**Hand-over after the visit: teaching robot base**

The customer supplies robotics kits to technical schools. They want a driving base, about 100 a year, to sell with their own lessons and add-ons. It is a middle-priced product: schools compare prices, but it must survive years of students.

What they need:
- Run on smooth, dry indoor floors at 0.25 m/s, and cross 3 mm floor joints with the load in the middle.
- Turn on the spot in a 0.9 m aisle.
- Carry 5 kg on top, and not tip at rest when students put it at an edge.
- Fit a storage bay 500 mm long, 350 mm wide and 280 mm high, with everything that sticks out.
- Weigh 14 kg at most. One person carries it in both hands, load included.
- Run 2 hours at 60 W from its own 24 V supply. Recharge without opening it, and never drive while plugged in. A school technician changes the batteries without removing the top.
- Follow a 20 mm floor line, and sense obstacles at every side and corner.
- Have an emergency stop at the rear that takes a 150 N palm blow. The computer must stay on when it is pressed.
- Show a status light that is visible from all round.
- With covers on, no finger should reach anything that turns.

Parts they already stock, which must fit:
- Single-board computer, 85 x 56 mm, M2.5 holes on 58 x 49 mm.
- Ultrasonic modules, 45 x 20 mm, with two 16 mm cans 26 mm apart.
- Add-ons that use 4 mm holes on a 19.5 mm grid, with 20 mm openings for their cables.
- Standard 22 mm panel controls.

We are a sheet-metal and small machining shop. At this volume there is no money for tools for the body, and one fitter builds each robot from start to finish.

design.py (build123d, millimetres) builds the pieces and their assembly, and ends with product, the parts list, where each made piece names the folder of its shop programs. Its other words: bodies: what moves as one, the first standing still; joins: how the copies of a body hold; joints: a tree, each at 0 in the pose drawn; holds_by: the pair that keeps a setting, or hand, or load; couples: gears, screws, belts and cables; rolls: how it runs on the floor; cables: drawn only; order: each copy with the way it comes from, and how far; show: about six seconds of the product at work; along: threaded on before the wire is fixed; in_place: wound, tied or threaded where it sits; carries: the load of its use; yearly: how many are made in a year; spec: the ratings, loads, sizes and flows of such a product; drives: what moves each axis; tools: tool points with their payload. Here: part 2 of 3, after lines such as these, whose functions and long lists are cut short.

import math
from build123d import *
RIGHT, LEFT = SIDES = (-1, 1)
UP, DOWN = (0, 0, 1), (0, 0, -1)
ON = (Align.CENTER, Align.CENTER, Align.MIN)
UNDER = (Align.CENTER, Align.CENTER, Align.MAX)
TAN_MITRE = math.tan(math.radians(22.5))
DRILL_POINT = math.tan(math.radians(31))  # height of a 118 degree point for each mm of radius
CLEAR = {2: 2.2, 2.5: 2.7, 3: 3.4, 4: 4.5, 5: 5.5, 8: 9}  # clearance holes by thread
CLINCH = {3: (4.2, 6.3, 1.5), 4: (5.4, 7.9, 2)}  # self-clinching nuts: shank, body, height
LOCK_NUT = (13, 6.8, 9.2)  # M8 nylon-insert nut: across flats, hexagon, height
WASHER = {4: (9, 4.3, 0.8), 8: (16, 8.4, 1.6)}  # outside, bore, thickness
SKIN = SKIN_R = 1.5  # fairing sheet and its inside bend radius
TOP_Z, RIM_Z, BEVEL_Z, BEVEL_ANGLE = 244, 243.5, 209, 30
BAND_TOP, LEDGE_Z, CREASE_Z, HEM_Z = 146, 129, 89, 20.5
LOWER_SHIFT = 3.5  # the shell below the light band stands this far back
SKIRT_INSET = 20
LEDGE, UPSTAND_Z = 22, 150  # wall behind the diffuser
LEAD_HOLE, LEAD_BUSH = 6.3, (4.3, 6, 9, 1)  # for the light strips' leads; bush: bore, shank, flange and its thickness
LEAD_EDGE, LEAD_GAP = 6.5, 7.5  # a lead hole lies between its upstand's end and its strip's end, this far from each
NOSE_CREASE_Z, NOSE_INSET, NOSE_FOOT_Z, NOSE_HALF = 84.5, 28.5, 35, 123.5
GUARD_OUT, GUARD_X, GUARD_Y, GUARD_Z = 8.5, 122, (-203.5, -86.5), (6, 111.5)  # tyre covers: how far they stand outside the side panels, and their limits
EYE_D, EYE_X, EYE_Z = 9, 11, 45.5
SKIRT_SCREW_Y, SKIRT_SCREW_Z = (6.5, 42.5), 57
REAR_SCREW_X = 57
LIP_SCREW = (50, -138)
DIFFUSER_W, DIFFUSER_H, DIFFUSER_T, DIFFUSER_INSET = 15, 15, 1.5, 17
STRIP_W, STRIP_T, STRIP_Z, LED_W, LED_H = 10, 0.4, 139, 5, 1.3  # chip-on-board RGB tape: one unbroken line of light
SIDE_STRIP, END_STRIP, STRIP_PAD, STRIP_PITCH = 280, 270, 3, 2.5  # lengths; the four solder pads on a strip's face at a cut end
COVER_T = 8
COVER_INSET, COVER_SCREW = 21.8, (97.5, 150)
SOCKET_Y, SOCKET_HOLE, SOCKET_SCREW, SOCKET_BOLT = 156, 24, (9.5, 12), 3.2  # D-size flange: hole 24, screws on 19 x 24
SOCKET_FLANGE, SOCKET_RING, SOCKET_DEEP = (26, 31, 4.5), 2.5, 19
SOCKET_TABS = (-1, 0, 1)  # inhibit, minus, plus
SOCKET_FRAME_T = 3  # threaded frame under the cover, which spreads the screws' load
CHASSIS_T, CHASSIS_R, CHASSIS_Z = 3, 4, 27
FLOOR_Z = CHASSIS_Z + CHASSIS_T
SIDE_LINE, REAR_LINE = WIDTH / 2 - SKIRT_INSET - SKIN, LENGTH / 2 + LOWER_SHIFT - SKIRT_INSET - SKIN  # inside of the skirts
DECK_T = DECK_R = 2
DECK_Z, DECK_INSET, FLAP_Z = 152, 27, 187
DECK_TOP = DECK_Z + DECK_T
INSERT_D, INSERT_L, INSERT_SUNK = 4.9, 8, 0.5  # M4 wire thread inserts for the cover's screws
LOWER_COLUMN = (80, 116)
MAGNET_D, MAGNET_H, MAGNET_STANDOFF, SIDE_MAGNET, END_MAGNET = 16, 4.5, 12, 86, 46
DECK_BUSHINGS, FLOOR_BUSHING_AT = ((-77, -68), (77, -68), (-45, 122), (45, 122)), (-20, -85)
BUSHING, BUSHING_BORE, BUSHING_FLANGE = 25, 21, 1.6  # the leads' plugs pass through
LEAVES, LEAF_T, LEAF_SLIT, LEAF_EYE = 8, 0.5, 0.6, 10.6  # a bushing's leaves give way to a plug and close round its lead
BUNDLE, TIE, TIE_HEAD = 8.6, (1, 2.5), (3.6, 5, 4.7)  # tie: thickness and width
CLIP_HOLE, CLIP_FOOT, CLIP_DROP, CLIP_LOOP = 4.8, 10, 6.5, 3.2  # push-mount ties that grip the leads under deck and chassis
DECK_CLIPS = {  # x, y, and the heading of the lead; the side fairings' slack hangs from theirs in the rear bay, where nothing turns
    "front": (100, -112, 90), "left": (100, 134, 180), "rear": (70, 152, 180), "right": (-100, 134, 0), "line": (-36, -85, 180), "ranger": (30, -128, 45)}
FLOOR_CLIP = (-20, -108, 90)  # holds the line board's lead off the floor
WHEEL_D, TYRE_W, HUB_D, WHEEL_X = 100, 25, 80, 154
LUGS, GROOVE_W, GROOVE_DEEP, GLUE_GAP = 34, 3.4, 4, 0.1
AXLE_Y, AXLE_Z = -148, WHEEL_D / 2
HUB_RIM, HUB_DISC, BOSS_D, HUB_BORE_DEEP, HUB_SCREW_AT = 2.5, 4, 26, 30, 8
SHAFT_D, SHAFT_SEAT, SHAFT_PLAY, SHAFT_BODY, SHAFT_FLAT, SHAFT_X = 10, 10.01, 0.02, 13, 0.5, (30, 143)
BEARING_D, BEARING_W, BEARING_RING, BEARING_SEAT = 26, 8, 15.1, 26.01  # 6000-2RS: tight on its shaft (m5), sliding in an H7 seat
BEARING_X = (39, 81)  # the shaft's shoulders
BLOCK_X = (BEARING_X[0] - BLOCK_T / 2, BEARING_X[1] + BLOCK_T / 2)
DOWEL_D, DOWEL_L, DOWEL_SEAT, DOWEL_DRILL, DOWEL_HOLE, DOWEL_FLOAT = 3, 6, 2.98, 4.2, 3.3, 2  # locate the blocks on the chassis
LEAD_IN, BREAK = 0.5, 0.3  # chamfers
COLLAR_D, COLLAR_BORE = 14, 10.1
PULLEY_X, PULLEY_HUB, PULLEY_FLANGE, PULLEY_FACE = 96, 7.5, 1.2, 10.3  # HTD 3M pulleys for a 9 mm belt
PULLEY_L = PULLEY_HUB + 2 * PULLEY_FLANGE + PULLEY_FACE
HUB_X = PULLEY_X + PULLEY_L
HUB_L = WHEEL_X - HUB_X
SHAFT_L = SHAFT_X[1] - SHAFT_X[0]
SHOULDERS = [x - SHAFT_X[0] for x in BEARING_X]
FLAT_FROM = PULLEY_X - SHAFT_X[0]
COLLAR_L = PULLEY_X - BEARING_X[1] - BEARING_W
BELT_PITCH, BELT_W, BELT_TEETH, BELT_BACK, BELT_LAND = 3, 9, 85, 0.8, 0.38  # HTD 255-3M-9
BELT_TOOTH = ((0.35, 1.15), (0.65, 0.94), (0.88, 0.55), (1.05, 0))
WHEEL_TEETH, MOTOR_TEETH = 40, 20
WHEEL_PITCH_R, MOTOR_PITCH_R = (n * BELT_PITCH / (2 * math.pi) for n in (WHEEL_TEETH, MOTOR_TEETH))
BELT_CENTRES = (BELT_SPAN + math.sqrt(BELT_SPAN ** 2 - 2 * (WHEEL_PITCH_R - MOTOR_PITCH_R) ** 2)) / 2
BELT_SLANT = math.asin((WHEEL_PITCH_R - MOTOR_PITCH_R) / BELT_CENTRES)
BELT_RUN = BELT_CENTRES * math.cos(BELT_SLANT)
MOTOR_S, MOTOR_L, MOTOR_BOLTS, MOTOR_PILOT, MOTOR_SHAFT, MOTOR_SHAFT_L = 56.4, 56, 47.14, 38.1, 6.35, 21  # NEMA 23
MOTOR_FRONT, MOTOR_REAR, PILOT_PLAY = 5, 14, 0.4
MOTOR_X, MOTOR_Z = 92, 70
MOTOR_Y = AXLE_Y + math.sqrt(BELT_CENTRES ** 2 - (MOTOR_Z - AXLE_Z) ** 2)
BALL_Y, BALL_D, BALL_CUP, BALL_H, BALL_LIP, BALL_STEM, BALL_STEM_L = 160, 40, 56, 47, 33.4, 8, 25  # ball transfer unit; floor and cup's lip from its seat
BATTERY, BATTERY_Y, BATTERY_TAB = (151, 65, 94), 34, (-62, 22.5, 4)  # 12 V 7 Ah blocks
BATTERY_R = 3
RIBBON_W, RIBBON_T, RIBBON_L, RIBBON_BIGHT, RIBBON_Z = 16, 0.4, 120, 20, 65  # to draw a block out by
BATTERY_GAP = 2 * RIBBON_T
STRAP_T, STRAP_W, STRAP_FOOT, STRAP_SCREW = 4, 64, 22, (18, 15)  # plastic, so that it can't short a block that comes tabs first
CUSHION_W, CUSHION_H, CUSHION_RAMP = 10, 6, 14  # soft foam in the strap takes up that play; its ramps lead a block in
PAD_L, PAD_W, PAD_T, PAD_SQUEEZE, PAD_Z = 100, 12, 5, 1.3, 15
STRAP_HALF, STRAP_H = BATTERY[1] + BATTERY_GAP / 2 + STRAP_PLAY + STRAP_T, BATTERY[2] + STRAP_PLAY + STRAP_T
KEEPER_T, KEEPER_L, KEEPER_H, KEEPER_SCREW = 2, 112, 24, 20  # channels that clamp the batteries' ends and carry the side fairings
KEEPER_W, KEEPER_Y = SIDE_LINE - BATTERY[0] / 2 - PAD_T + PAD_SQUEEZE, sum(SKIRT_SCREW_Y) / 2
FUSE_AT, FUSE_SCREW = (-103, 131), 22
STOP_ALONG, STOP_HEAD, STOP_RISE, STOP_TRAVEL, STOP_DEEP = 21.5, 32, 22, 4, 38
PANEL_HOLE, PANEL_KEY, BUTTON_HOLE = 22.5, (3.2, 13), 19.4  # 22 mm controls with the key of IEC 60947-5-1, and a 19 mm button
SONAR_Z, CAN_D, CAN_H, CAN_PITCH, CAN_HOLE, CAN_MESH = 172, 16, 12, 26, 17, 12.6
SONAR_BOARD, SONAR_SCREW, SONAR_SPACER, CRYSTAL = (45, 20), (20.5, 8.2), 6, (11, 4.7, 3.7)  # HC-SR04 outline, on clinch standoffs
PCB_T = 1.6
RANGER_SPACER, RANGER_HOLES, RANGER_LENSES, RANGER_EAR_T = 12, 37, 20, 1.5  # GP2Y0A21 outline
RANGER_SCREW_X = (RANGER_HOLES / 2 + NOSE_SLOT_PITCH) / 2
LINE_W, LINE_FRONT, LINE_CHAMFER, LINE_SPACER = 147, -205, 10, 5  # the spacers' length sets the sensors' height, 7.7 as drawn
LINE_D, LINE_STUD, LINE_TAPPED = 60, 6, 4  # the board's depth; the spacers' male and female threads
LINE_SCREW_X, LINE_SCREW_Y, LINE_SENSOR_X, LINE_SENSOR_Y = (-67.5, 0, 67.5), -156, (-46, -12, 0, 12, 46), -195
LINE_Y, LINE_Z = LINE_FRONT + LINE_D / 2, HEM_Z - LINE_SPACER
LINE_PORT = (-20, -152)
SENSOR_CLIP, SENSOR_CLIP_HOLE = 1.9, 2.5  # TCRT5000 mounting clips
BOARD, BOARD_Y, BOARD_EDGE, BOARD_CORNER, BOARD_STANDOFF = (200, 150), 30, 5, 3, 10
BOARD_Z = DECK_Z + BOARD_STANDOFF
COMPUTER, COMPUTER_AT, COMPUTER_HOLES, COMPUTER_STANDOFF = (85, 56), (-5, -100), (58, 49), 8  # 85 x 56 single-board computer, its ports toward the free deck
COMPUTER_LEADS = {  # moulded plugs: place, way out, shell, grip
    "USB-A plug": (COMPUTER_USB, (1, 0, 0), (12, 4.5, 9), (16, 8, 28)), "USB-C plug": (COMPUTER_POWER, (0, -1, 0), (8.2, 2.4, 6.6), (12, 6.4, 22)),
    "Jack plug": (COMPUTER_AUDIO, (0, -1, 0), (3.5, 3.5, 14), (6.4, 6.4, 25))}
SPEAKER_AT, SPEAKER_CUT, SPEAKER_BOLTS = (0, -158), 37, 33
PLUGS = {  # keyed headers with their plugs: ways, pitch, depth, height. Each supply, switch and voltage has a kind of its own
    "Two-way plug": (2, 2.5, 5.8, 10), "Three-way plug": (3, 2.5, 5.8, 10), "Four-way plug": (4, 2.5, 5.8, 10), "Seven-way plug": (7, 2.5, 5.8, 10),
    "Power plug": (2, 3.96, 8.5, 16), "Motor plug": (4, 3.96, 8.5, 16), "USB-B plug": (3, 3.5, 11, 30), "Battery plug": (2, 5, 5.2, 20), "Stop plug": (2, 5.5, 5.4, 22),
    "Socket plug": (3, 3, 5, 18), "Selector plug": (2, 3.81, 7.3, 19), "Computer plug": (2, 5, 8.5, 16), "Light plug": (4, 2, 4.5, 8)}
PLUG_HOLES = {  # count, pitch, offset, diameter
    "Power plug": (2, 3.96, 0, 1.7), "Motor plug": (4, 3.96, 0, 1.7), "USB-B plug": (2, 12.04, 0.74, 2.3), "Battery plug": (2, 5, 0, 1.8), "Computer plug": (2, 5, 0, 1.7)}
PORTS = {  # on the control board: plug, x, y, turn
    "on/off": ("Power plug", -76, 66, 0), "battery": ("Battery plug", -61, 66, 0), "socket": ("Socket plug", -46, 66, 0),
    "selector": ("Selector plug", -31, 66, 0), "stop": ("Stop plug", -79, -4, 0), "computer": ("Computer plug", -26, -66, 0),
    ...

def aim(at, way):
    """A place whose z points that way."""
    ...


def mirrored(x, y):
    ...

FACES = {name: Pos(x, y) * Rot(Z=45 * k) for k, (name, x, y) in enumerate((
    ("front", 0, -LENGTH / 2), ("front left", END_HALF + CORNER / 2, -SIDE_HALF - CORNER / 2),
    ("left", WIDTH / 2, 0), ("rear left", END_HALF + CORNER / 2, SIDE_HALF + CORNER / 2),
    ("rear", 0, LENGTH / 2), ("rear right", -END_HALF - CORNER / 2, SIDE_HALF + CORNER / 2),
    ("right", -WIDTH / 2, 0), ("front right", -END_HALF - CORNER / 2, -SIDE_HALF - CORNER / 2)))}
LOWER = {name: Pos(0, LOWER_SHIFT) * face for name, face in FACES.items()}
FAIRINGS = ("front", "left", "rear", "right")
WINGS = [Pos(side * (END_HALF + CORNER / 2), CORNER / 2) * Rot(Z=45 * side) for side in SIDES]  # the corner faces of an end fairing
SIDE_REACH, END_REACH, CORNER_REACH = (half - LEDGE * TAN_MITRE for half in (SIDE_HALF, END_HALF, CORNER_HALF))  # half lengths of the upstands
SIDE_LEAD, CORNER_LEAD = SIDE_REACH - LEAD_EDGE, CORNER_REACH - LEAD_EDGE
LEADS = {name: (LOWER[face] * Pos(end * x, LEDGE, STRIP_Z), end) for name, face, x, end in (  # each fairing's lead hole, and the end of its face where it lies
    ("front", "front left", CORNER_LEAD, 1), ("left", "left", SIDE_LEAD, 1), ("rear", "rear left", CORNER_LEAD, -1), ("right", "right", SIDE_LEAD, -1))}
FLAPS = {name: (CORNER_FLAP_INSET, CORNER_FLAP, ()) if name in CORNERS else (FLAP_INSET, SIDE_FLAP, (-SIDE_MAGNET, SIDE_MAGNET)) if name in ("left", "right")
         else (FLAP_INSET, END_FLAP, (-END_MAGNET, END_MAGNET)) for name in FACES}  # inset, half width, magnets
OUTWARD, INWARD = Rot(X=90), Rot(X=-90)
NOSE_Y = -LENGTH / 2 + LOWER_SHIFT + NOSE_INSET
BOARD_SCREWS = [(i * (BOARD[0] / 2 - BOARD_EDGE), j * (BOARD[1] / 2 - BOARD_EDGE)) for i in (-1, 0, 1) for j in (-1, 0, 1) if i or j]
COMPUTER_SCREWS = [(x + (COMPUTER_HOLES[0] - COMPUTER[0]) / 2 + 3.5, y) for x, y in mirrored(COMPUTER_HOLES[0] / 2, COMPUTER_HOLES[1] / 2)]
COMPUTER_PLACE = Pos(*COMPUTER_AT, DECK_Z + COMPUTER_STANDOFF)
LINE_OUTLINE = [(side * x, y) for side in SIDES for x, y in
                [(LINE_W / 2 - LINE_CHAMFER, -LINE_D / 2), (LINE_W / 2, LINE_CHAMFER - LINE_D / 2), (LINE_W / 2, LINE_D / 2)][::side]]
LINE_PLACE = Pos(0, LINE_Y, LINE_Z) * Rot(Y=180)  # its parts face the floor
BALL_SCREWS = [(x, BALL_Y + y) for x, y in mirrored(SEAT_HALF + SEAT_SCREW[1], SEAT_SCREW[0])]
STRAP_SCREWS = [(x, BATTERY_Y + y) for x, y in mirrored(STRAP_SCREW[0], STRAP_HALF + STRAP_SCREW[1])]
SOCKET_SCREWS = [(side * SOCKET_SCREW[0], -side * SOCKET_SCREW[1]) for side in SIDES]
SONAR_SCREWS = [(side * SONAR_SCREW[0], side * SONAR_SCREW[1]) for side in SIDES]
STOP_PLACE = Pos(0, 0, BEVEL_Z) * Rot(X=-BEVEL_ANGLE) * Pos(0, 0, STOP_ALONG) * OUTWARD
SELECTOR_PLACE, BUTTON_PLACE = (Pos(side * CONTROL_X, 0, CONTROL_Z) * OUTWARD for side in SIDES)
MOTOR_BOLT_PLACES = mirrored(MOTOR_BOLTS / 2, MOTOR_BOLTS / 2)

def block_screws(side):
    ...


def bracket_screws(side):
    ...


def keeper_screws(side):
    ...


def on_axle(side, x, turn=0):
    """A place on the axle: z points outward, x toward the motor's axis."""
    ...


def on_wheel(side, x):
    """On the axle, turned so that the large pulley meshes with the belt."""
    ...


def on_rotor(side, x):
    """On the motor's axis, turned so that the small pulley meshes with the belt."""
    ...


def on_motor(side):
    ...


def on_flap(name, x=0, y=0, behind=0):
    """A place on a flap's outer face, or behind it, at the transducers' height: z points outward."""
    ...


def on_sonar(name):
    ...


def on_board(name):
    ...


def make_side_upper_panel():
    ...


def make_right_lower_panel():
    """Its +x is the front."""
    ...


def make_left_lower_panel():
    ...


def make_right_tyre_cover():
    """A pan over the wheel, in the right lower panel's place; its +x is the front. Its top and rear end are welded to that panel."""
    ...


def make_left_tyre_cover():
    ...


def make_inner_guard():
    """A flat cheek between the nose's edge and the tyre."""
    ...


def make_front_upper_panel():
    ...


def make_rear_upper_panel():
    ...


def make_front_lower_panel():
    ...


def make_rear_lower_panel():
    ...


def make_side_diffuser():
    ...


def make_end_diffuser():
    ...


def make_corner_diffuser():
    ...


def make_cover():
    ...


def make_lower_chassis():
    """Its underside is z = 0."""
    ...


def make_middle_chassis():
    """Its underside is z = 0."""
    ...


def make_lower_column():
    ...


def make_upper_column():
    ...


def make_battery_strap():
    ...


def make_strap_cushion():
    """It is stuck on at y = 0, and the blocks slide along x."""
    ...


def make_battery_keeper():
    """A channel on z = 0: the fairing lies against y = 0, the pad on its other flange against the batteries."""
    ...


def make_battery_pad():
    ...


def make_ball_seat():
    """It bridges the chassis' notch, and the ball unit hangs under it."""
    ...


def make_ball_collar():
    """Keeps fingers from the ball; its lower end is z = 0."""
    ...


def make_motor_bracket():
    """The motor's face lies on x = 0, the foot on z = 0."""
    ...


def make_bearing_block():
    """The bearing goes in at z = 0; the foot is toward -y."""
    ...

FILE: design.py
def make_wheel_shaft():
    """From its inner end along +z; the flat is toward +x."""
    seat, body, end = SHAFT_SEAT / 2, SHAFT_BODY / 2, (SHAFT_D - SHAFT_PLAY) / 2
    with BuildPart() as shaft:
        with BuildSketch(Plane.XZ):
            Polygon((0, 0), (seat - LEAD_IN, 0), (seat, LEAD_IN), (seat, SHOULDERS[0]), (body, SHOULDERS[0]), (body, SHOULDERS[1]), (seat, SHOULDERS[1]),
                    (seat, SHOULDERS[1] + BEARING_W), (end, SHOULDERS[1] + BEARING_W), (end, SHAFT_L - LEAD_IN), (end - LEAD_IN, SHAFT_L), (0, SHAFT_L), align=None)
        revolve(axis=Axis.Z)
        with Locations((SHAFT_D / 2 - SHAFT_FLAT, 0, FLAT_FROM)):
            Box(SHAFT_D, SHAFT_D, SHAFT_L, align=(Align.MIN, Align.CENTER, Align.MIN), mode=Mode.SUBTRACT)
    return shaft.part


def make_shaft_collar():
    with BuildPart() as collar:
        Cylinder(COLLAR_D / 2, COLLAR_L, align=ON)
        Hole(COLLAR_BORE / 2)
        chamfer(collar.edges().filter_by(GeomType.CIRCLE).group_by(Axis.Z)[-1], BREAK)
    return collar.part


def make_wheel_hub():
    """A cup, open toward the robot; the boss's end is z = 0."""
    bore, boss, rim, mouth = SHAFT_D / 2, BOSS_D / 2, HUB_D / 2, HUB_L - TYRE_W
    with BuildPart() as hub:
        with BuildSketch(Plane.XZ):
            Polygon((bore + LEAD_IN, 0), (boss - LEAD_IN, 0), (boss, LEAD_IN), (boss, HUB_L - HUB_DISC), (rim - HUB_RIM, HUB_L - HUB_DISC), (rim - HUB_RIM, mouth),
                    (rim, mouth), (rim, HUB_L - LEAD_IN), (rim - LEAD_IN, HUB_L), (0, HUB_L), (0, HUB_BORE_DEEP + bore * DRILL_POINT), (bore, HUB_BORE_DEEP), (bore, LEAD_IN), align=None)
        revolve(axis=Axis.Z)
        with Locations(*[aim((0, 0, HUB_SCREW_AT), way) for way in ((1, 0, 0), (0, 1, 0))]):
            Cylinder(5 / 2, BOSS_D, align=ON, mode=Mode.SUBTRACT)  # M5 set screws
    return hub.part


def make_tyre():
    with BuildPart() as tyre:
        with BuildSketch():
            Circle(WHEEL_D / 2)
            Circle((HUB_D + GLUE_GAP) / 2, mode=Mode.SUBTRACT)
            with PolarLocations(WHEEL_D / 2, LUGS):
                Rectangle(2 * GROOVE_DEEP, GROOVE_W, mode=Mode.SUBTRACT)
        extrude(amount=TYRE_W)
    return tyre.part


# ---------------------------------------------------------------- Circuit boards

def make_control_board():
    with BuildPart() as board:
        with BuildSketch():
            RectangleRounded(*BOARD, BOARD_CORNER)
            with Locations(*BOARD_SCREWS):
                Circle(3.2 / 2, mode=Mode.SUBTRACT)
            for plug, x, y, turn in PORTS.values():  # the larger holes of the headers
                if plug in PLUG_HOLES:
                    count, pitch, back, d = PLUG_HOLES[plug]
                    with Locations((x, y - back)), GridLocations(pitch, 0, count, 1):
                        Circle(d / 2, mode=Mode.SUBTRACT)
        extrude(amount=PCB_T)
    return board.part


def make_line_board():
    with BuildPart() as board:
        with BuildSketch():
            Polygon(*LINE_OUTLINE, align=None)
            with Locations(*[(x, LINE_SCREW_Y - LINE_Y) for x in LINE_SCREW_X]):
                Circle(3.2 / 2, mode=Mode.SUBTRACT)
            with Locations(*[(x + side * SENSOR_CLIP, LINE_SENSOR_Y - LINE_Y) for x in LINE_SENSOR_X for side in SIDES]):
                Circle(SENSOR_CLIP_HOLE / 2, mode=Mode.SUBTRACT)
        extrude(amount=PCB_T, dir=UP)
    return board.part


# ---------------------------------------------------------------- Bought units

def tube(outside, bore, length):
    with BuildPart() as part:
        Cylinder(outside / 2, length, align=ON)
        Hole(bore / 2)
    return part.part


def motor_block(top, length):
    """A length of the stepper's body, its corners relieved for the screw heads."""
    with BuildPart() as block:
        with BuildSketch(Plane.XY.offset(top)):
            Rectangle(MOTOR_S, MOTOR_S)
            with Locations(*mirrored(MOTOR_S / 2, MOTOR_S / 2)):
                RectangleRounded(19, 19, 4.5, mode=Mode.SUBTRACT)
        extrude(amount=-length)
    return block.part


def make_motor_caps():
    with BuildPart() as caps:
        with BuildSketch():
            RectangleRounded(MOTOR_S, MOTOR_S, 4)
        extrude(amount=-MOTOR_FRONT)
        Cylinder(MOTOR_PILOT / 2, 1.6, align=ON)
        with Locations(*MOTOR_BOLT_PLACES):
            Hole(5.1 / 2)
        Hole(MOTOR_SHAFT / 2 + 0.1)
        add(motor_block(MOTOR_REAR - MOTOR_L, MOTOR_REAR))
        with Locations((MOTOR_S / 2 + 3, 0, MOTOR_REAR / 2 - MOTOR_L)):
            Box(6, 16, 8)  # lead outlet
    return caps.part


def make_motor_stator():
    with BuildPart() as stator:
        add(motor_block(-MOTOR_FRONT, MOTOR_L - MOTOR_FRONT - MOTOR_REAR))
        Hole(36 / 2)
    return stator.part


def make_motor_rotor():
    with BuildPart() as rotor:
        with Locations((0, 0, -MOTOR_FRONT - 2)):
            Cylinder(35.6 / 2, MOTOR_L - MOTOR_FRONT - MOTOR_REAR - 2.2, align=UNDER)
            Cylinder(MOTOR_SHAFT / 2, MOTOR_SHAFT_L + MOTOR_FRONT + 2, align=ON)
        with Locations((MOTOR_SHAFT / 2 - SHAFT_FLAT, 0, MOTOR_SHAFT_L - 15)):
            Box(5, 10, 15, align=(Align.MIN, Align.CENTER, Align.MIN), mode=Mode.SUBTRACT)
    return rotor.part


def pulley(teeth, flange, hub, bore, screw):
    """A flanged HTD 3M pulley; the hub's end is z = 0."""
    tip = teeth * BELT_PITCH / (2 * math.pi) - BELT_LAND
    with BuildPart() as wheel:
        Cylinder(hub / 2, PULLEY_HUB, align=ON)
        with Locations((0, 0, PULLEY_HUB), (0, 0, PULLEY_L - PULLEY_FLANGE)):
            Cylinder(flange / 2, PULLEY_FLANGE, align=ON)
        with BuildSketch(Plane.XY.offset(PULLEY_HUB + PULLEY_FLANGE)):
            Circle(tip)
            with PolarLocations(tip, teeth):
                SlotOverall(2.6, 2.1, mode=Mode.SUBTRACT)
        extrude(amount=PULLEY_FACE)
        Hole(bore / 2)
        with Locations(*[aim((0, 0, PULLEY_HUB / 2), way) for way in ((1, 0, 0), (0, 1, 0))]):
            Cylinder(screw / 2, hub, align=ON, mode=Mode.SUBTRACT)
    return wheel.part


def make_wheel_pulley():
    return pulley(WHEEL_TEETH, 42, 28, SHAFT_D, 5)


def make_motor_pulley():
    return pulley(MOTOR_TEETH, 23, 14, MOTOR_SHAFT, 3)


def belt_point(s, h):
    """The point s along the belt, clockwise from the top of the large pulley, and h outside the pitch line."""
    a, large, small = BELT_SLANT, WHEEL_PITCH_R, MOTOR_PITCH_R
    wrap = small * (math.pi - 2 * a)
    if s < BELT_RUN:
        return (large + h) * math.sin(a) + s * math.cos(a), (large + h) * math.cos(a) - s * math.sin(a)
    if s < BELT_RUN + wrap:
        turn = math.pi / 2 - a - (s - BELT_RUN) / small
        return BELT_CENTRES + (small + h) * math.cos(turn), (small + h) * math.sin(turn)
    s -= BELT_RUN + wrap
    if s < BELT_RUN:
        return BELT_CENTRES + (small + h) * math.sin(a) - s * math.cos(a), -(small + h) * math.cos(a) - s * math.sin(a)
    turn = a - math.pi / 2 - (s - BELT_RUN) / large
    return (large + h) * math.cos(turn), (large + h) * math.sin(turn)


def make_belt():
    tooth = [(-u, deep) for u, deep in BELT_TOOTH[::-1]] + list(BELT_TOOTH)
    (x1, y1), (x2, y2) = belt_point(0, BELT_BACK), belt_point(BELT_RUN, BELT_BACK)
    with BuildPart() as belt:
        with BuildSketch():
            with BuildLine():
                Line((x1, y1), (x2, y2))
                ThreePointArc((x2, y2), (BELT_CENTRES + MOTOR_PITCH_R + BELT_BACK, 0), (x2, -y2))
                Line((x2, -y2), (x1, -y1))
                ThreePointArc((x1, -y1), (-WHEEL_PITCH_R - BELT_BACK, 0), (x1, y1))
            make_face()
            Polygon(*[belt_point((k + 0.5) * BELT_PITCH + u, -BELT_LAND - deep) for k in range(BELT_TEETH) for u, deep in tooth][::-1], align=None, mode=Mode.SUBTRACT)
        extrude(amount=BELT_W / 2, both=True)
    return belt.part


def make_ball_housing():
    """Its seat is z = 0."""
    middle = BALL_D / 2 - BALL_H
    mouth = math.sqrt((BALL_D / 2) ** 2 - (middle + BALL_LIP) ** 2)
    with BuildPart() as housing:
        Cylinder(BALL_CUP / 2, -middle, align=UNDER)
        fillet(housing.edges().group_by(Axis.Z)[-1], 6.7)
        with Locations((0, 0, middle)):
            Cone(mouth + 1, BALL_CUP / 2, BALL_LIP + middle, align=UNDER)  # seal cover, which keeps the ball in
            Sphere(BALL_D / 2 + 0.1, mode=Mode.SUBTRACT)
        Cylinder(BALL_STEM / 2, BALL_STEM_L, align=ON)
        chamfer(housing.edges().group_by(Axis.Z)[-1], 0.8)
    return housing.part


def make_ball():
    with BuildPart() as ball:
        with Locations((0, 0, BALL_D / 2 - BALL_H)):
            Sphere(BALL_D / 2)
    return ball.part


def make_battery():
    x, y, rise = BATTERY_TAB
    with BuildPart() as battery:
        with BuildSketch():
            RectangleRounded(*BATTERY[:2], BATTERY_R)
        extrude(amount=BATTERY[2])
        with Locations(*[(x, side * y, BATTERY[2]) for side in SIDES]):  # 4.8 mm tabs
            with Locations((-4, 0, 0)):
                Box(2, 4.8, rise + 0.4, align=ON)
            with Locations((0, 0, rise)):
                Box(8, 4.8, 0.8)
    return battery.part


def make_pull_ribbon():
    """Stuck along both sides of a block, whose end is x = 0; its bight stands out toward -x."""
    half = BATTERY[1] / 2
    with BuildPart() as ribbon:
        with BuildSketch():
            for grow, mode in ((RIBBON_T, Mode.ADD), (0, Mode.SUBTRACT)):
                with Locations((RIBBON_L, 0)):
                    RectangleRounded(2 * (RIBBON_L + RIBBON_BIGHT + grow), 2 * (half + grow), RIBBON_BIGHT + grow, mode=mode)
            split(bisect_by=Plane.YZ.offset(RIBBON_L), keep=Keep.BOTTOM)
        extrude(amount=RIBBON_W / 2, both=True)
    return ribbon.part


def make_receptacle():
    """Insulated push-on terminal for a 4.8 mm tab, which enters along +x up to x = 4."""
    with BuildPart() as sleeve:
        with Locations((6, 0, 0)):
            Box(16, 7.5, 4)
        fillet(sleeve.edges().filter_by(Axis.X), 1.2)
        Box(8, 4.8, 0.76, mode=Mode.SUBTRACT)
    return sleeve.part


def make_fuse_holder():
    with BuildPart() as holder:
        with BuildSketch():
            SlotOverall(2 * FUSE_SCREW + 12, 14, rotation=90)
            with Locations((0, FUSE_SCREW), (0, -FUSE_SCREW)):
                Circle(CLEAR[3] / 2, mode=Mode.SUBTRACT)
        extrude(amount=3)
        Box(14, 34, 16, align=ON)
        with Locations((0, 0, 16)):
            Box(5, 19, 12, align=ON)  # blade fuse
            with Locations((0, 14, 0), (0, -14, 0)):
                Box(6.3, 0.8, 8, align=ON)
    return holder.part


def make_socket():
    """Its flange lies on z = 0."""
    w, l, t = SOCKET_FLANGE
    with BuildPart() as socket:
        with BuildSketch():
            RectangleRounded(w, l, 3.5)
        extrude(amount=t)
        with Locations((0, 0, -SOCKET_DEEP)):
            Cylinder(23.6 / 2, SOCKET_DEEP + t + SOCKET_RING, align=ON)
        with BuildSketch(Plane.XY.offset(t + SOCKET_RING)):  # the plug's way in, with its two keys
            Circle(9.5)
            Rectangle(21.5, 4, rotation=-35)
            Circle(6.5, mode=Mode.SUBTRACT)
            Circle(3.5)
        extrude(amount=-16, mode=Mode.SUBTRACT)
        with Locations(*[(x, y, t) for x, y in SOCKET_SCREWS]):
            CounterSinkHole(SOCKET_BOLT / 2, 6.72 / 2, t, 90)
        with Locations(*[(4 * k, -5, -SOCKET_DEEP) for k in SOCKET_TABS]):
            Box(0.8, 4.8, 7, align=UNDER)
    return socket.part


def make_socket_frame():
    with BuildPart() as frame:
        with BuildSketch():
            RectangleRounded(*SOCKET_FLANGE[:2], 3.5)
            Circle(SOCKET_HOLE / 2, mode=Mode.SUBTRACT)
            with Locations(*SOCKET_SCREWS):
                Circle(3 / 2, mode=Mode.SUBTRACT)  # M3
        extrude(amount=SOCKET_FRAME_T)
    return frame.part


def contact_block(top, bottom):
    """Carrier and contact block of a 22 mm control, with a wire entry at each end."""
    with BuildPart() as block:
        with Locations((0, 0, top)):
            Box(28, 24, 6, align=UNDER)
            Box(38, 10, top - bottom, align=UNDER)
        with Locations(*[(side * 19, 0, bottom + 6) for side in SIDES]):
            Box(8, 4.5, 4.5, mode=Mode.SUBTRACT)
        with Locations(*[(side * 13, 0, bottom) for side in SIDES]):
            Cylinder(3, 3, mode=Mode.SUBTRACT)
    return block.part


def make_stop_body():
    with BuildPart() as body:
        Cylinder(29.5 / 2, 6, align=ON)
        Cylinder(22 / 2, 12, align=UNDER)
        Box(PANEL_KEY[0] - 0.4, PANEL_KEY[1] - 0.4, 1, align=(Align.CENTER, Align.MIN, Align.MAX))
        with Locations((0, 0, 6)):
            Hole(9.1, 1 + STOP_TRAVEL)
    return body.part


def make_stop_head():
    with BuildPart() as head:
        with BuildSketch(Plane.XZ):
            with BuildLine():
                Polyline((0, STOP_RISE), (0, 5), (9, 5), (9, 6 + STOP_TRAVEL), (13, 6 + STOP_TRAVEL), (12, 13.5))
                RadiusArc((12, 13.5), (STOP_HEAD / 2 - 2, 15.5), 2)
                ThreePointArc((STOP_HEAD / 2 - 2, 15.5), (STOP_HEAD / 2, 17.5), (STOP_HEAD / 2 - 2, 19.5))
                RadiusArc((STOP_HEAD / 2 - 2, 19.5), (0, STOP_RISE), -45)
            make_face()
        revolve(axis=Axis.Z)
    return head.part


def make_stop_contacts():
    return contact_block(-12, -STOP_DEEP)


def make_selector_body():
    with BuildPart() as body:
        Cylinder(30 / 2, 9, align=ON)
        chamfer(body.edges().group_by(Axis.Z)[-1], 1.5)
        Cylinder(22 / 2, 12, align=UNDER)
        Box(PANEL_KEY[0] - 0.4, PANEL_KEY[1] - 0.4, 1, align=(Align.CENTER, Align.MIN, Align.MAX))
        with Locations((0, 0, 9)):
            Hole(11.6, 7)
    return body.part


def make_selector_handle():
    with BuildPart() as handle:
        with Locations((0, 0, 2.1)):
            Cylinder(23 / 2, 7.4, align=ON)
        with BuildSketch(Plane.XY.offset(9.5)):
            RectangleRounded(8, 27, 3.5, rotation=45)
        extrude(amount=14)
    return handle.part


def make_selector_contacts():
    return contact_block(-12, -STOP_DEEP)


def ring_nut(thread, outside):
    with BuildPart() as nut:
        with BuildSketch(Plane.XY.offset(-SKIN)):
            Circle(outside / 2)
            with PolarLocations(outside / 2, 12):
                Circle(1, mode=Mode.SUBTRACT)
            Circle(thread / 2, mode=Mode.SUBTRACT)
        extrude(amount=-4)
    return nut.part


def make_button_body():
    with BuildPart() as body:
        Cylinder(22 / 2, 2, align=ON)
        chamfer(body.edges().group_by(Axis.Z)[-1], 0.8)
        Cylinder(19 / 2, 16, align=UNDER)
        Cylinder(17 / 2, 30, align=UNDER)
        with Locations(*[(side * 4.75, 0, -30) for side in SIDES]):
            Box(0.5, 2.8, 7, align=UNDER)
        with Locations((0, 0, 2)):
            Cylinder(7.35, 5, align=UNDER, mode=Mode.SUBTRACT)
    return body.part


def make_button_cap():
    with BuildPart() as cap:
        with Locations((0, 0, -0.5)):
            Cylinder(7.25, 2.8, align=ON)
    return cap.part


def make_sonar_board():
    """Its front is z = 0. Its pins and their plug are one block at its back, which opens toward +y"""
    with BuildPart() as board:
        Box(*SONAR_BOARD, PCB_T, align=UNDER)
        with Locations(*mirrored(*SONAR_SCREW)):
            Hole(CLEAR[2] / 2)
        with Locations((0, 4, -PCB_T)):
            Box(12.4, 12, 5.8, align=UNDER)
        with Locations((-13, 0, -PCB_T), (13, 0, -PCB_T)):
            Box(4, 9, 1.5, align=UNDER)
        with Locations((0, -7.4)):
            Box(*CRYSTAL, align=ON)
    return board.part


def make_sonar_cans():
    with BuildPart() as cans:
        with GridLocations(CAN_PITCH, 0, 2, 1):
            Cylinder(CAN_D / 2, CAN_H, align=ON)
            with Locations((0, 0, CAN_H)):
                Hole(CAN_MESH / 2, 1)
    return cans.part


def make_sonar_mesh():
    with BuildPart() as mesh:
        with Locations(*[(side * CAN_PITCH / 2, 0, CAN_H - 1) for side in SIDES]):
            Cylinder(CAN_MESH / 2, 0.6, align=ON)
    return mesh.part


def make_ranger():
    """Infrared distance sensor; the front of its ears is z = 0, its header opens toward +y."""
    with BuildPart() as ranger:
        with BuildSketch():
            SlotOverall(RANGER_HOLES + 7.5, 7.5)
            with GridLocations(RANGER_HOLES, 0, 2, 1):
                Circle(3.2 / 2, mode=Mode.SUBTRACT)
        extrude(amount=-RANGER_EAR_T)
        with Locations((0, 0, -RANGER_EAR_T)):
            Box(29.5, 13, 6.5, align=ON)
            Box(27.2, 8.4, RANGER_SPACER - 0.5, align=ON)
            with Locations((0, 9.5, 0)):
                Box(10, 6, 5, align=ON)
        with Locations(*[(side * RANGER_LENSES / 2, 0, RANGER_SPACER - 2) for side in SIDES]):
            Cylinder(3.2, 2, align=ON)  # lenses
    return ranger.part


def make_line_sensor():
    with BuildPart() as sensor:
        Box(5.8, 10.2, 5.2, align=ON)
        with GridLocations(0, 4.6, 1, 2):
            Cylinder(1.5, 6.2, align=ON)
    return sensor.part


def make_line_plug():
    """A side-entry header that opens toward +y, and its plug, as one piece"""
    with BuildPart() as plug:
        Box(16, 8, 4.8, align=ON)
        with Locations((0, 5, 0.4)):
            Box(14.5, 4, 4, align=ON)
    return plug.part

def light_strip(faces):
    """LED tape along the upstands of these faces, each with the tape's two ends on it. The strip's own ends are bare, for their pads."""
    with BuildPart() as strip:
        for k, (place, x0, x1) in enumerate(faces):
            ends = (k == 0, k == len(faces) - 1)
            over, bare = [0 if end else STRIP_T * TAN_MITRE for end in ends], [STRIP_PAD if end else -STRIP_T * TAN_MITRE for end in ends]
            with BuildSketch(Plane(place * Pos(0, LEDGE, STRIP_Z))):
                Polygon((x0 - over[0], -STRIP_T), (x1 + over[1], -STRIP_T), (x1, 0), (x0, 0), align=None)
            extrude(amount=STRIP_W / 2, both=True)
            with Locations(place * Pos(x0 + bare[0], LEDGE - STRIP_T, STRIP_Z) * OUTWARD):
                Box(x1 - x0 - sum(bare), LED_W, LED_H, align=(Align.MIN, Align.CENTER, Align.MIN))
    return strip.part


def make_side_light_strip():
    """Its wires are soldered at the +x end."""
    return light_strip([(Location(), SIDE_LEAD - LEAD_GAP - SIDE_STRIP, SIDE_LEAD - LEAD_GAP)])


def make_end_light_strip():
    """Its wires are soldered at the +x end."""
    wired = CORNER_LEAD - LEAD_GAP
    rest = END_STRIP - wired - CORNER_REACH - 2 * END_REACH
    return light_strip([(WINGS[0], CORNER_REACH - rest, CORNER_REACH), (Location(), -END_REACH, END_REACH), (WINGS[1], -CORNER_REACH, wired)])


def make_computer_board():
    with BuildPart() as board:
        with BuildSketch():
            RectangleRounded(*COMPUTER, 3)
            with Locations(*COMPUTER_SCREWS):
                Circle(CLEAR[2.5] / 2, mode=Mode.SUBTRACT)
        extrude(amount=PCB_T)
    return board.part


def make_computer_parts():
    with BuildPart() as parts:
        for x, y, size in ((36, -19, (17, 14, 16)), (36, -1, (17, 14, 16)), (34, 18, (21, 16, 13.5)), (-13, 4, (15, 15, 8)), (-10, 24.5, (51, 5, 8.5)),
                           (-31.3, -25, (9, 8, 3.6)), (-16.5, -25, (7, 8, 3.2)), (-3, -25, (7, 8, 3.2)), (11.5, -23, (7, 14, 6.4))):
            with Locations((x, y, PCB_T)):
                Box(*size, align=ON)
        for at, way, size, grip in COMPUTER_LEADS.values():
            with Locations(lead_place(at, way)):
                Box(size[0], size[1] - 0.04, size[2], align=UNDER, mode=Mode.SUBTRACT)  # sprung contacts grip the plug
    return parts.part


def lead_place(at, way):
    return Plane(at, x_dir=Vector(UP).cross(Vector(way)), z_dir=way).location


def moulded_plug(name):
    shell, grip = COMPUTER_LEADS[name][2:]
    with BuildPart() as plug:
        Box(*shell, align=UNDER)
        with BuildSketch():
            RectangleRounded(*grip[:2], 3)
        extrude(amount=grip[2])
    return plug.part


def keyed_plug(name):
    """A shrouded header and the plug that pulls out of it, as one piece"""
    ways, pitch, depth, height = PLUGS[name]
    width = (ways - 1) * pitch + 4.9
    with BuildPart() as plug:
        Box(width, depth, 0.7 * height, align=ON)
        Box(width - 1.2, depth - 1.4, height, align=ON)
        with Locations((0, depth / 2, 0.3 * height)):
            Box(pitch, 1.4, height, align=ON, mode=Mode.SUBTRACT)  # key
    return plug.part


def make_speaker():
    """Its flange lies on z = 0."""
    with BuildPart() as speaker:
        with BuildSketch():
            RectangleRounded(40, 40, 3.5)
            with GridLocations(SPEAKER_BOLTS, SPEAKER_BOLTS, 2, 2):
                Circle(3.2 / 2, mode=Mode.SUBTRACT)
        extrude(amount=1)
        with BuildSketch(Plane.XZ):
            Polygon((0, -18), (15, -18), (15, -8), (18, 0), (0, 0), align=None)
        revolve(axis=Axis.Z)
        with Locations((0, 0, 1)):
            Cone(5, 17, 6, align=UNDER, mode=Mode.SUBTRACT)
        with Locations(*[(side * 3, 16, -9) for side in SIDES]):
            Box(2.4, 3.5, 0.5)
    return speaker.part


def make_magnet():
    with BuildPart() as magnet:
        Cylinder(MAGNET_D / 2, MAGNET_H, align=ON)
        with Locations((0, 0, MAGNET_H - 0.3)):
            CounterSinkHole(CLEAR[3] / 2, 6.72 / 2, None, 90)
            Cylinder(6.8 / 2, 1, align=ON, mode=Mode.SUBTRACT)
    return magnet.part


def snap_bushing(t):
    """Its flange lies on z = 0; four barbed fingers catch under a sheet of that thickness."""
    outside, bore, eye, under = BUSHING / 2 - 0.1, BUSHING_BORE / 2, LEAF_EYE / 2, BUSHING_FLANGE - LEAF_T
    with BuildPart() as bushing:
        with BuildSketch(Plane.XZ):
            Polygon((bore, under), (eye, under), (eye, BUSHING_FLANGE), (outside + 1.6, BUSHING_FLANGE), (outside + 1.6, 0), (outside, 0), (outside, -t - 0.1),
                    (outside + 0.6, -t - 0.1), (outside - 0.4, -t - 4), (bore, -t - 4), align=None)
        revolve(axis=Axis.Z)
        with PolarLocations(outside, 4, start_angle=45):
            Box(6, 3, t + 4, align=UNDER, mode=Mode.SUBTRACT)
        with PolarLocations(bore / 2, LEAVES):
            Box(bore - LEAF_SLIT, LEAF_SLIT, BUSHING_FLANGE, align=ON, mode=Mode.SUBTRACT)
    return bushing.part


def make_lead_bush():
    """Its flange lies on z = 0."""
    bore, shank, flange, t = LEAD_BUSH
    with BuildPart() as bush:
        Cylinder(flange / 2, t, align=ON)
        Cylinder(shank / 2, SKIN - 0.1, align=UNDER)
        Hole(bore / 2)
    return bush.part


def make_cable_tie():
    """Closed round a bundle along z; its head stands on z = 0."""
    with BuildPart() as tie:
        with Locations((0, 0, TIE_HEAD[2] / 2)):
            Cylinder(BUNDLE / 2 + TIE[0], TIE[1])
            with Locations((BUNDLE / 2 + TIE_HEAD[0] / 2, 0)):
                Box(*TIE_HEAD)
        Hole(BUNDLE / 2)
    return tie.part


def push_tie(t):
    """Its foot lies on z = 0, and its split arrowhead catches behind a sheet of that thickness. It is closed round a lead along x."""
    stem, foot = CLIP_HOLE / 2 - 0.1, CLIP_FOOT / 2
    with BuildPart() as tie:
        with BuildSketch(Plane.XZ):
            Polygon((0, TIE[0]), (foot, TIE[0]), (foot, 0), (stem, 0), (stem, -t - 0.1), (stem + 0.6, -t - 0.1), (stem - 0.8, -t - 3.5), (0, -t - 3.5), align=None)
        revolve(axis=Axis.Z)
        Box(CLIP_FOOT, 1.6, t + 4, align=UNDER, mode=Mode.SUBTRACT)
        Box(TIE_HEAD[2], TIE_HEAD[1], CLIP_DROP - CLIP_LOOP / 2 - TIE[0] / 2, align=ON)
        with BuildSketch(Plane.YZ), Locations((0, CLIP_DROP)):
            Circle(CLIP_LOOP / 2 + TIE[0])
            Circle(CLIP_LOOP / 2, mode=Mode.SUBTRACT)
        extrude(amount=TIE[1] / 2, both=True)
    return tie.part


# ---------------------------------------------------------------- Standard parts

def screw(d, length, head, height, drive):
    """Button, pan or cap screw: the head bears on z = 0."""
    with BuildPart() as part:
        Cylinder(head / 2, height, align=ON)
        if drive == "button":
            with Locations((0, 0, height - (head ** 2 / 4 + height ** 2) / (2 * height) + 0.35)):
                Sphere((head ** 2 / 4 + height ** 2) / (2 * height), mode=Mode.INTERSECT)
        else:
            fillet(part.edges().group_by(Axis.Z)[-1], height * (0.55 if drive == "pan" else 0.1))
        Cylinder(d / 2, length, align=UNDER)
        chamfer(part.edges().group_by(Axis.Z)[0], 0.12 * d)
        with BuildSketch(Plane.XY.offset(height)):
            if drive == "pan":
                Rectangle(d, d / 4)
                Rectangle(d / 4, d)
            else:
                RegularPolygon(d * (0.31 if drive == "button" else 0.4), 6, major_radius=False)
        extrude(amount=-0.6 * height, mode=Mode.SUBTRACT)
    return part.part


def countersunk_screw(length):
    with BuildPart() as part:
        Cone(3 / 2, 6.72 / 2, 1.86, align=UNDER)
        Cylinder(3 / 2, length, align=UNDER)
        with BuildSketch():
            RegularPolygon(1, 6, major_radius=False)
        extrude(amount=-1.1, mode=Mode.SUBTRACT)
    return part.part


def set_screw(d, length):
    with BuildPart() as part:
        Cylinder(d / 2, length, align=UNDER)
        chamfer(part.edges().group_by(Axis.Z)[0], 0.12 * d)
        with BuildSketch():
            RegularPolygon(d / 4, 6, major_radius=False)
        extrude(amount=-0.4 * length, mode=Mode.SUBTRACT)
    return part.part


def clinch_nut(d):
    shank, body, height = CLINCH[d]
    with BuildPart() as nut:
        Cylinder(body / 2, height, align=ON)
        Cylinder(shank / 2, 0.9, align=UNDER)
        Hole(d / 2)
    return nut.part


def make_dowel():
    with BuildPart() as pin:
        Cylinder(DOWEL_D / 2, DOWEL_L, align=ON)
        chamfer(pin.edges().filter_by(GeomType.CIRCLE), BREAK)
    return pin.part


def make_lock_nut():
    flats, hexagon, height = LOCK_NUT
    with BuildPart() as nut:
        with BuildSketch():
            RegularPolygon(flats / 2, 6, major_radius=False)
        extrude(amount=hexagon)
        Cylinder(flats / 2 - 0.2, height, align=ON)
        Hole(BALL_STEM / 2)
    return nut.part


def make_ranger_spacer():
    with BuildPart() as spacer:
        with BuildSketch():
            RegularPolygon(5 / 2, 6, major_radius=False)
        extrude(amount=RANGER_SPACER)
        Hole(2.5 / 2)  # M2.5
    return spacer.part


def make_line_spacer():
    """Its shoulder is z = 0."""
    with BuildPart() as spacer:
        Cylinder(6 / 2, LINE_SPACER, align=ON)
        Cylinder(3 / 2, LINE_STUD, align=UNDER)  # M3
        with Locations((0, 0, LINE_SPACER)):
            Hole(3 / 2, LINE_TAPPED)
    return spacer.part


def below(x, y, z):
    return Pos(x, y, z) * Rot(X=180)


def set_screws(place, at, shaft, length):
    """Two set screws in a hub: the first on the shaft's flat, the second a quarter turn on."""
    return [place * aim((shaft / 2 - SHAFT_FLAT + length, 0, at), (1, 0, 0)), place * aim((0, (shaft - SHAFT_PLAY * (shaft == SHAFT_D)) / 2 + length, at), (0, 1, 0))]


def skirt_screws(name, depth):
    along = (-REAR_SCREW_X, REAR_SCREW_X) if name == "rear" else [(y - LOWER_SHIFT) * (1 if name == "left" else -1) for y in SKIRT_SCREW_Y]
    return [LOWER[name] * Pos(x, SKIRT_INSET + depth, SKIRT_SCREW_Z) for x in along]


RANGER_PLACE = Pos(0, NOSE_Y + SKIN + RANGER_SPACER, EYE_Z) * OUTWARD
RANGER_EARS = [RANGER_PLACE * Pos(side * RANGER_SCREW_X, 0) for side in SIDES]
SKIRTS = ("left", "rear", "right")
SPEAKER_SCREWS = [(SPEAKER_AT[0] + x, SPEAKER_AT[1] + y) for x, y in mirrored(SPEAKER_BOLTS / 2, SPEAKER_BOLTS / 2)]
FUSE_SCREWS = [(FUSE_AT[0], FUSE_AT[1] + k * FUSE_SCREW) for k in SIDES]
BATTERY_PLACES = [Pos(0, BATTERY_Y + k * (BATTERY[1] + BATTERY_GAP) / 2, FLOOR_Z) for k in SIDES]
CUSHION_PLACES = [place * Pos(0, 0, -CUSHION_W / 2) for place in (  # one over each block, one on each leg
    *[battery * Pos(0, 0, STRAP_H - STRAP_T) * Rot(X=-90) for battery in BATTERY_PLACES],
    *[Pos(0, BATTERY_Y + k * (STRAP_HALF - STRAP_T), FLOOR_Z + BATTERY[2] / 2) * Rot(Z=90 + 90 * k) for k in SIDES])]
KEEPER_PLACES = [Pos(side * SIDE_LINE, KEEPER_Y, FLOOR_Z) * Rot(Z=-90 * side) for side in SIDES]
BALL_PLACE = Pos(0, BALL_Y, BALL_H)

# Where the small parts sit, by what they hold; each goes in from its own +z
SEATS = {
    "Button screw M4x10": {
        **{("block", side): [below(x, y, CHASSIS_Z) for x, y in block_screws(side)] for side in SIDES},
        **{("bracket", side): [below(x, y, CHASSIS_Z - WASHER[4][2]) for x, y in bracket_screws(side)] for side in SIDES},
        **{name: [p * OUTWARD for p in skirt_screws(name, 0)] for name in SKIRTS},
        "front": [below(side * LIP_SCREW[0], LIP_SCREW[1], HEM_Z) for side in SIDES],
        "ball": [Pos(x, y, FLOOR_Z + CHASSIS_T) for x, y in BALL_SCREWS],
        "strap": [Pos(x, y, FLOOR_Z + STRAP_T + WASHER[4][2]) for x, y in STRAP_SCREWS],
        **{("keeper", side): [Pos(x, y, FLOOR_Z + KEEPER_T) for x, y in keeper_screws(side)] for side in SIDES}},
    "Button screw M5x12": {
        "floor": [below(x, y, CHASSIS_Z) for x, y in mirrored(*LOWER_COLUMN)],
        "deck": [Pos(x, y, DECK_TOP) for x, y in mirrored(*LOWER_COLUMN)],
        "upper": [below(x, y, DECK_Z) for x, y in mirrored(*COVER_SCREW)]},
    "Button screw M4x16": {"cover": [Pos(x, y, TOP_Z) for x, y in mirrored(*COVER_SCREW)]},
    "Button screw M2.5x6": {"ranger": [p * Pos(0, 0, RANGER_SPACER + SKIN) for p in RANGER_EARS]},
    "Thread insert": {"cover": [Pos(x, y, TOP_Z - COVER_T - INSERT_SUNK - INSERT_L) for x, y in mirrored(*COVER_SCREW)]},
    "Dowel 3x6": {side: [below(side * x, AXLE_Y, FLOOR_Z + DOWEL_DRILL - 0.7) for x in BLOCK_X] for side in SIDES},
    "Washer M4": {**{("bracket", side): [below(x, y, CHASSIS_Z) for x, y in bracket_screws(side)] for side in SIDES},
                  "strap": [Pos(x, y, FLOOR_Z + STRAP_T) for x, y in STRAP_SCREWS]},
    "Washer M8": {"ball": [BALL_PLACE * Pos(0, 0, CHASSIS_T)]},
    "Lock nut M8": {"ball": [BALL_PLACE * Pos(0, 0, CHASSIS_T + WASHER[8][2])]},
    "Cap screw M4x12": {side: [on_motor(side) * below(x, y, -MOTOR_FRONT) for x, y in MOTOR_BOLT_PLACES] for side in SIDES},
    "Set screw M5x8": {**{("pulley", side): set_screws(on_wheel(side, PULLEY_X), PULLEY_HUB / 2, SHAFT_D, 8) for side in SIDES},
                       **{("hub", side): set_screws(on_wheel(side, HUB_X), HUB_SCREW_AT, SHAFT_D, 8) for side in SIDES}},
    "Set screw M3x4": {side: set_screws(on_rotor(side, PULLEY_X), PULLEY_HUB / 2, MOTOR_SHAFT, 4) for side in SIDES},
    "Pan screw M3x6": {"board": [Pos(x, BOARD_Y + y, BOARD_Z + PCB_T) for x, y in BOARD_SCREWS], "speaker": [Pos(x, y, DECK_TOP + 1) for x, y in SPEAKER_SCREWS]},
    "Pan screw M3x5": {"line": [below(x, LINE_SCREW_Y, LINE_Z - PCB_T) for x in LINE_SCREW_X]},
    "Pan screw M3x10": {"fuse": [Pos(x, y, FLOOR_Z + 3) for x, y in FUSE_SCREWS]},
    "Pan screw M2.5x6": {"computer": [COMPUTER_PLACE * Pos(x, y, PCB_T) for x, y in COMPUTER_SCREWS], "ranger": [p * below(0, 0, -RANGER_EAR_T) for p in RANGER_EARS]},
    "Pan screw M2x5": {name: [on_sonar(name) * Pos(x, y) for x, y in SONAR_SCREWS] for name in FACES},
    "Countersunk screw M3x8": {name: [on_flap(name, x, behind=DECK_T - MAGNET_STANDOFF - MAGNET_H + 0.3) for x in FLAPS[name][2]] for name in FAIRINGS},
    "Countersunk screw M3x16": {"socket": [Pos(x, SOCKET_Y + y, TOP_Z + SOCKET_FLANGE[2]) for x, y in SOCKET_SCREWS]},
    "Clinch nut M3": {
        "chassis": [below(x, y, CHASSIS_Z) for x, y in FUSE_SCREWS],
        "deck": [below(x, y, DECK_Z) for x, y in SPEAKER_SCREWS],
        "lip": [Pos(x, LINE_SCREW_Y, HEM_Z + SKIN) for x in LINE_SCREW_X]},
    "Clinch nut M4": {
        "chassis": [below(x, y, CHASSIS_Z) for x, y in BALL_SCREWS + STRAP_SCREWS + keeper_screws(RIGHT) + keeper_screws(LEFT)]
        + [p * INWARD for p in skirt_screws("rear", SKIN + CHASSIS_T)],
        **{("keeper", side): [p * INWARD for p in skirt_screws(name, SKIN + KEEPER_T)] for side, name in zip(SIDES, ("right", "left"))},
        **{("bracket", side): [Pos(x, y, FLOOR_Z + CHASSIS_T) for x, y in bracket_screws(side)] + [on_motor(side) * Pos(x, y, CHASSIS_T) for x, y in MOTOR_BOLT_PLACES]
           for side in SIDES}},
    "Standoff M4x8": {"chassis": [below(side * LIP_SCREW[0], LIP_SCREW[1], FLOOR_Z) for side in SIDES]},
    "Standoff M3x10": {"deck": [Pos(x, BOARD_Y + y, DECK_Z) for x, y in BOARD_SCREWS]},
    "Standoff M2.5x8": {"deck": [COMPUTER_PLACE * Pos(x, y, -COMPUTER_STANDOFF) for x, y in COMPUTER_SCREWS]},
    "Standoff M3x12": {"deck": [on_flap(name, x, behind=DECK_T) for name in FAIRINGS for x in FLAPS[name][2]]},
    "Sonar spacer": {"deck": [on_flap(name, x, y, DECK_T) for name in FACES for x, y in SONAR_SCREWS]},
    "Line spacer": {"line": [below(x, LINE_SCREW_Y, HEM_Z) for x in LINE_SCREW_X]},
    "Ranger spacer": {"ranger": RANGER_EARS},
    "Magnet": {name: [on_flap(name, x, behind=DECK_T - MAGNET_STANDOFF) for x in FLAPS[name][2]] for name in FAIRINGS},
    "Strike": {name: [FACES[name] * Pos(x, SKIN, SONAR_Z) * INWARD for x in FLAPS[name][2]] for name in FAIRINGS},
    "Deck bushing": {"deck": [Pos(x, y, DECK_TOP) for x, y in DECK_BUSHINGS]},
    "Lead bush": {name: [place * Pos(0, SKIN) * INWARD] for name, (place, end) in LEADS.items()},
    "Cable tie": {"deck": [Pos(x, y, DECK_TOP + BUSHING_FLANGE) * Rot(Z=-90) for x, y in DECK_BUSHINGS[:2]]},
    "Floor bushing": {"chassis": [Pos(*FLOOR_BUSHING_AT, FLOOR_Z)]},
    "Deck clip": {name: [below(x, y, DECK_Z) * Rot(Z=-heading)] for name, (x, y, heading) in DECK_CLIPS.items()},
    "Floor clip": {"line": [below(*FLOOR_CLIP[:2], CHASSIS_Z) * Rot(Z=-FLOOR_CLIP[2])]},
    "Line sensor": {"line": [LINE_PLACE * Pos(x, LINE_SENSOR_Y - LINE_Y, PCB_T) for x in LINE_SENSOR_X]},
    "Line plug": {"line": [LINE_PLACE * Pos(-LINE_PORT[0], LINE_PORT[1] - LINE_Y, PCB_T)]},
    **{plug: {name: [on_board(name)] for name in PORTS if PORTS[name][0] == plug} for plug in PLUGS},
    **{plug: {"computer": [COMPUTER_PLACE * lead_place(at, way)]} for plug, (at, way, size, grip) in COMPUTER_LEADS.items()},
}
RECEPTACLES = [place * Pos(BATTERY_TAB[0], side * BATTERY_TAB[1], BATTERY[2] + BATTERY_TAB[2]) for place in BATTERY_PLACES for side in SIDES]


def seated(piece, shape):
    return [place * shape for places in SEATS[piece].values() for place in places]


def copies(places, shape):
    return [place * shape for place in places]


def diffusers(names, shape):
    return [LOWER[name] * Pos(0, DIFFUSER_INSET, LEDGE_Z) * Rot(Z=180) * shape for name in names]


def strips(names, shape):
    """Each lies with its wired end toward its fairing's lead hole."""
    return [LOWER[name] * Pos(0, 0, STRIP_Z) * Rot(Y=90 - 90 * LEADS[name][1]) * Pos(0, 0, -STRIP_Z) * shape for name in names]


BLOCK_PLACES = [Plane((side * x, AXLE_Y, AXLE_Z), x_dir=(0, way * side, 0), z_dir=(way * side, 0, 0)).location for side in SIDES for x, way in zip(BEARING_X, (1, -1))]
BEARING_PLACES = [on_wheel(side, x) for side in SIDES for x in (BEARING_X[0] - BEARING_W, BEARING_X[1])]
SONAR_PLACES = [on_sonar(name) for name in FACES]
STOP, SELECTOR, BUTTON = (FACES["rear"] * place for place in (STOP_PLACE, SELECTOR_PLACE, BUTTON_PLACE))

if __name__ == "__main__":
    assembly = Compound(children=[
        Pos(0, 0, CHASSIS_Z) * make_lower_chassis(),  # Lower chassis-1
        Pos(0, 0, DECK_Z) * make_middle_chassis(),  # Middle chassis-1
        Pos(0, 0, TOP_Z - COVER_T) * make_cover(),  # Cover-1
        *copies([Pos(x, y, FLOOR_Z) for x, y in mirrored(*LOWER_COLUMN)], make_lower_column()),  # Lower column
        *copies([Pos(x, y, DECK_TOP) for x, y in mirrored(*COVER_SCREW)], make_upper_column()),  # Upper column
        *copies([FACES["right"], FACES["left"]], make_side_upper_panel()),  # Side upper panel
        LOWER["right"] * make_right_lower_panel(),  # Right lower panel-1
        LOWER["left"] * make_left_lower_panel(),  # Left lower panel-1
        LOWER["right"] * make_right_tyre_cover(),  # Right tyre cover-1
        LOWER["left"] * make_left_tyre_cover(),  # Left tyre cover-1
        *copies([Pos(side * (NOSE_HALF - 0.5 + SKIN / 2), 0) for side in SIDES], make_inner_guard()),  # Inner guard
        FACES["front"] * make_front_upper_panel(),  # Front upper panel-1
        LOWER["front"] * make_front_lower_panel(),  # Front lower panel-1
        FACES["rear"] * make_rear_upper_panel(),  # Rear upper panel-1
        LOWER["rear"] * make_rear_lower_panel(),  # Rear lower panel-1
        *diffusers(["right", "left"], make_side_diffuser()),  # Side diffuser
        *diffusers(["front", "rear"], make_end_diffuser()),  # End diffuser
        *diffusers(["front right", "front left", "rear left", "rear right"], make_corner_diffuser()),  # Corner diffuser
        *strips(["right", "left"], make_side_light_strip()),  # Side light strip
        *strips(["front", "rear"], make_end_light_strip()),  # End light strip
        *copies(BLOCK_PLACES, make_bearing_block()),  # Bearing block
        *copies(BEARING_PLACES, tube(BEARING_D, BEARING_RING + 0.2, BEARING_W)),  # Bearing outer ring
        *copies(BEARING_PLACES, tube(BEARING_RING, SHAFT_D, BEARING_W)),  # Bearing inner ring
        *copies([on_wheel(side, SHAFT_X[0]) for side in SIDES], make_wheel_shaft()),  # Wheel shaft
        *copies([on_wheel(side, PULLEY_X - COLLAR_L) for side in SIDES], make_shaft_collar()),  # Shaft collar
        *copies([on_wheel(side, PULLEY_X) for side in SIDES], make_wheel_pulley()),  # Wheel pulley
        *copies([on_wheel(side, HUB_X) for side in SIDES], make_wheel_hub()),  # Wheel hub
        *copies([Plane((side * (WHEEL_X - TYRE_W), AXLE_Y, AXLE_Z), x_dir=(0, 1, 0), z_dir=(side, 0, 0)).location for side in SIDES], make_tyre()),  # Tyre
        *copies([Pos(side * MOTOR_X, MOTOR_Y, FLOOR_Z) * Rot(Z=90 - 90 * side) for side in SIDES], make_motor_bracket()),  # Motor bracket
        *copies([on_motor(side) for side in SIDES], make_motor_caps()),  # Motor caps
        *copies([on_motor(side) for side in SIDES], make_motor_stator()),  # Motor stator
        *copies([on_rotor(side, MOTOR_X) for side in SIDES], make_motor_rotor()),  # Motor rotor
        *copies([on_rotor(side, PULLEY_X) for side in SIDES], make_motor_pulley()),  # Motor pulley
        *copies([on_axle(side, HUB_X - PULLEY_FLANGE - PULLEY_FACE / 2) for side in SIDES], make_belt()),  # Belt
        Pos(0, BALL_Y, FLOOR_Z) * Rot(Z=90) * make_ball_seat(),  # Ball seat-1
        BALL_PLACE * make_ball_housing(),  # Ball housing-1
        BALL_PLACE * make_ball(),  # Ball-1
        Pos(0, BALL_Y, GUARD_Z[0]) * make_ball_collar(),  # Ball collar-1
        *copies(BATTERY_PLACES, make_battery()),  # Battery
        *copies([place * Pos(-BATTERY[0] / 2, 0, RIBBON_Z) for place in BATTERY_PLACES], make_pull_ribbon()),  # Pull ribbon
        *copies(RECEPTACLES, make_receptacle()),  # Receptacle
        Pos(0, BATTERY_Y, FLOOR_Z) * make_battery_strap(),  # Battery strap-1
        *copies(CUSHION_PLACES, make_strap_cushion()),  # Strap cushion
        *copies(KEEPER_PLACES, make_battery_keeper()),  # Battery keeper
        *copies([place * Pos(0, -KEEPER_W, PAD_Z) * OUTWARD for place in KEEPER_PLACES], make_battery_pad()),  # Battery pad
        Pos(*FUSE_AT, FLOOR_Z) * make_fuse_holder(),  # Fuse holder-1
        Pos(0, SOCKET_Y, TOP_Z) * make_socket(),  # Supply socket-1
        Pos(0, SOCKET_Y, TOP_Z - COVER_T - SOCKET_FRAME_T) * make_socket_frame(),  # Socket frame-1
        STOP * make_stop_body(),  # Stop body-1
        STOP * make_stop_head(),  # Stop head-1
        STOP * make_stop_contacts(),  # Stop contacts-1
        SELECTOR * make_selector_body(),  # Selector body-1
        SELECTOR * make_selector_handle(),  # Selector handle-1
        SELECTOR * Rot(Z=90) * make_selector_contacts(),  # Selector contacts-1
        *copies([STOP, SELECTOR], ring_nut(22, 28)),  # Ring nut M22
        BUTTON * make_button_body(),  # Power button body-1
        BUTTON * make_button_cap(),  # Power button cap-1
        BUTTON * ring_nut(19, 25),  # Ring nut M19-1
        Pos(0, BOARD_Y, BOARD_Z) * make_control_board(),  # Control board-1
        LINE_PLACE * make_line_board(),  # Line board-1
        COMPUTER_PLACE * make_computer_board(),  # Computer board-1
        COMPUTER_PLACE * make_computer_parts(),  # Computer ports-1
        Pos(*SPEAKER_AT, DECK_TOP) * make_speaker(),  # Speaker-1
        RANGER_PLACE * make_ranger(),  # Infrared ranger-1
        *copies(SONAR_PLACES, make_sonar_board()),  # Sonar board
        *copies(SONAR_PLACES, make_sonar_cans()),  # Sonar cans
        *copies(SONAR_PLACES, make_sonar_mesh()),  # Sonar mesh
        *seated("Line sensor", make_line_sensor()),  # Line sensor

        *seated("Line plug", make_line_plug()),  # Line plug
        *seated("Two-way plug", keyed_plug("Two-way plug")),  # Two-way plug
        *seated("Three-way plug", keyed_plug("Three-way plug")),  # Three-way plug
        *seated("Four-way plug", keyed_plug("Four-way plug")),  # Four-way plug
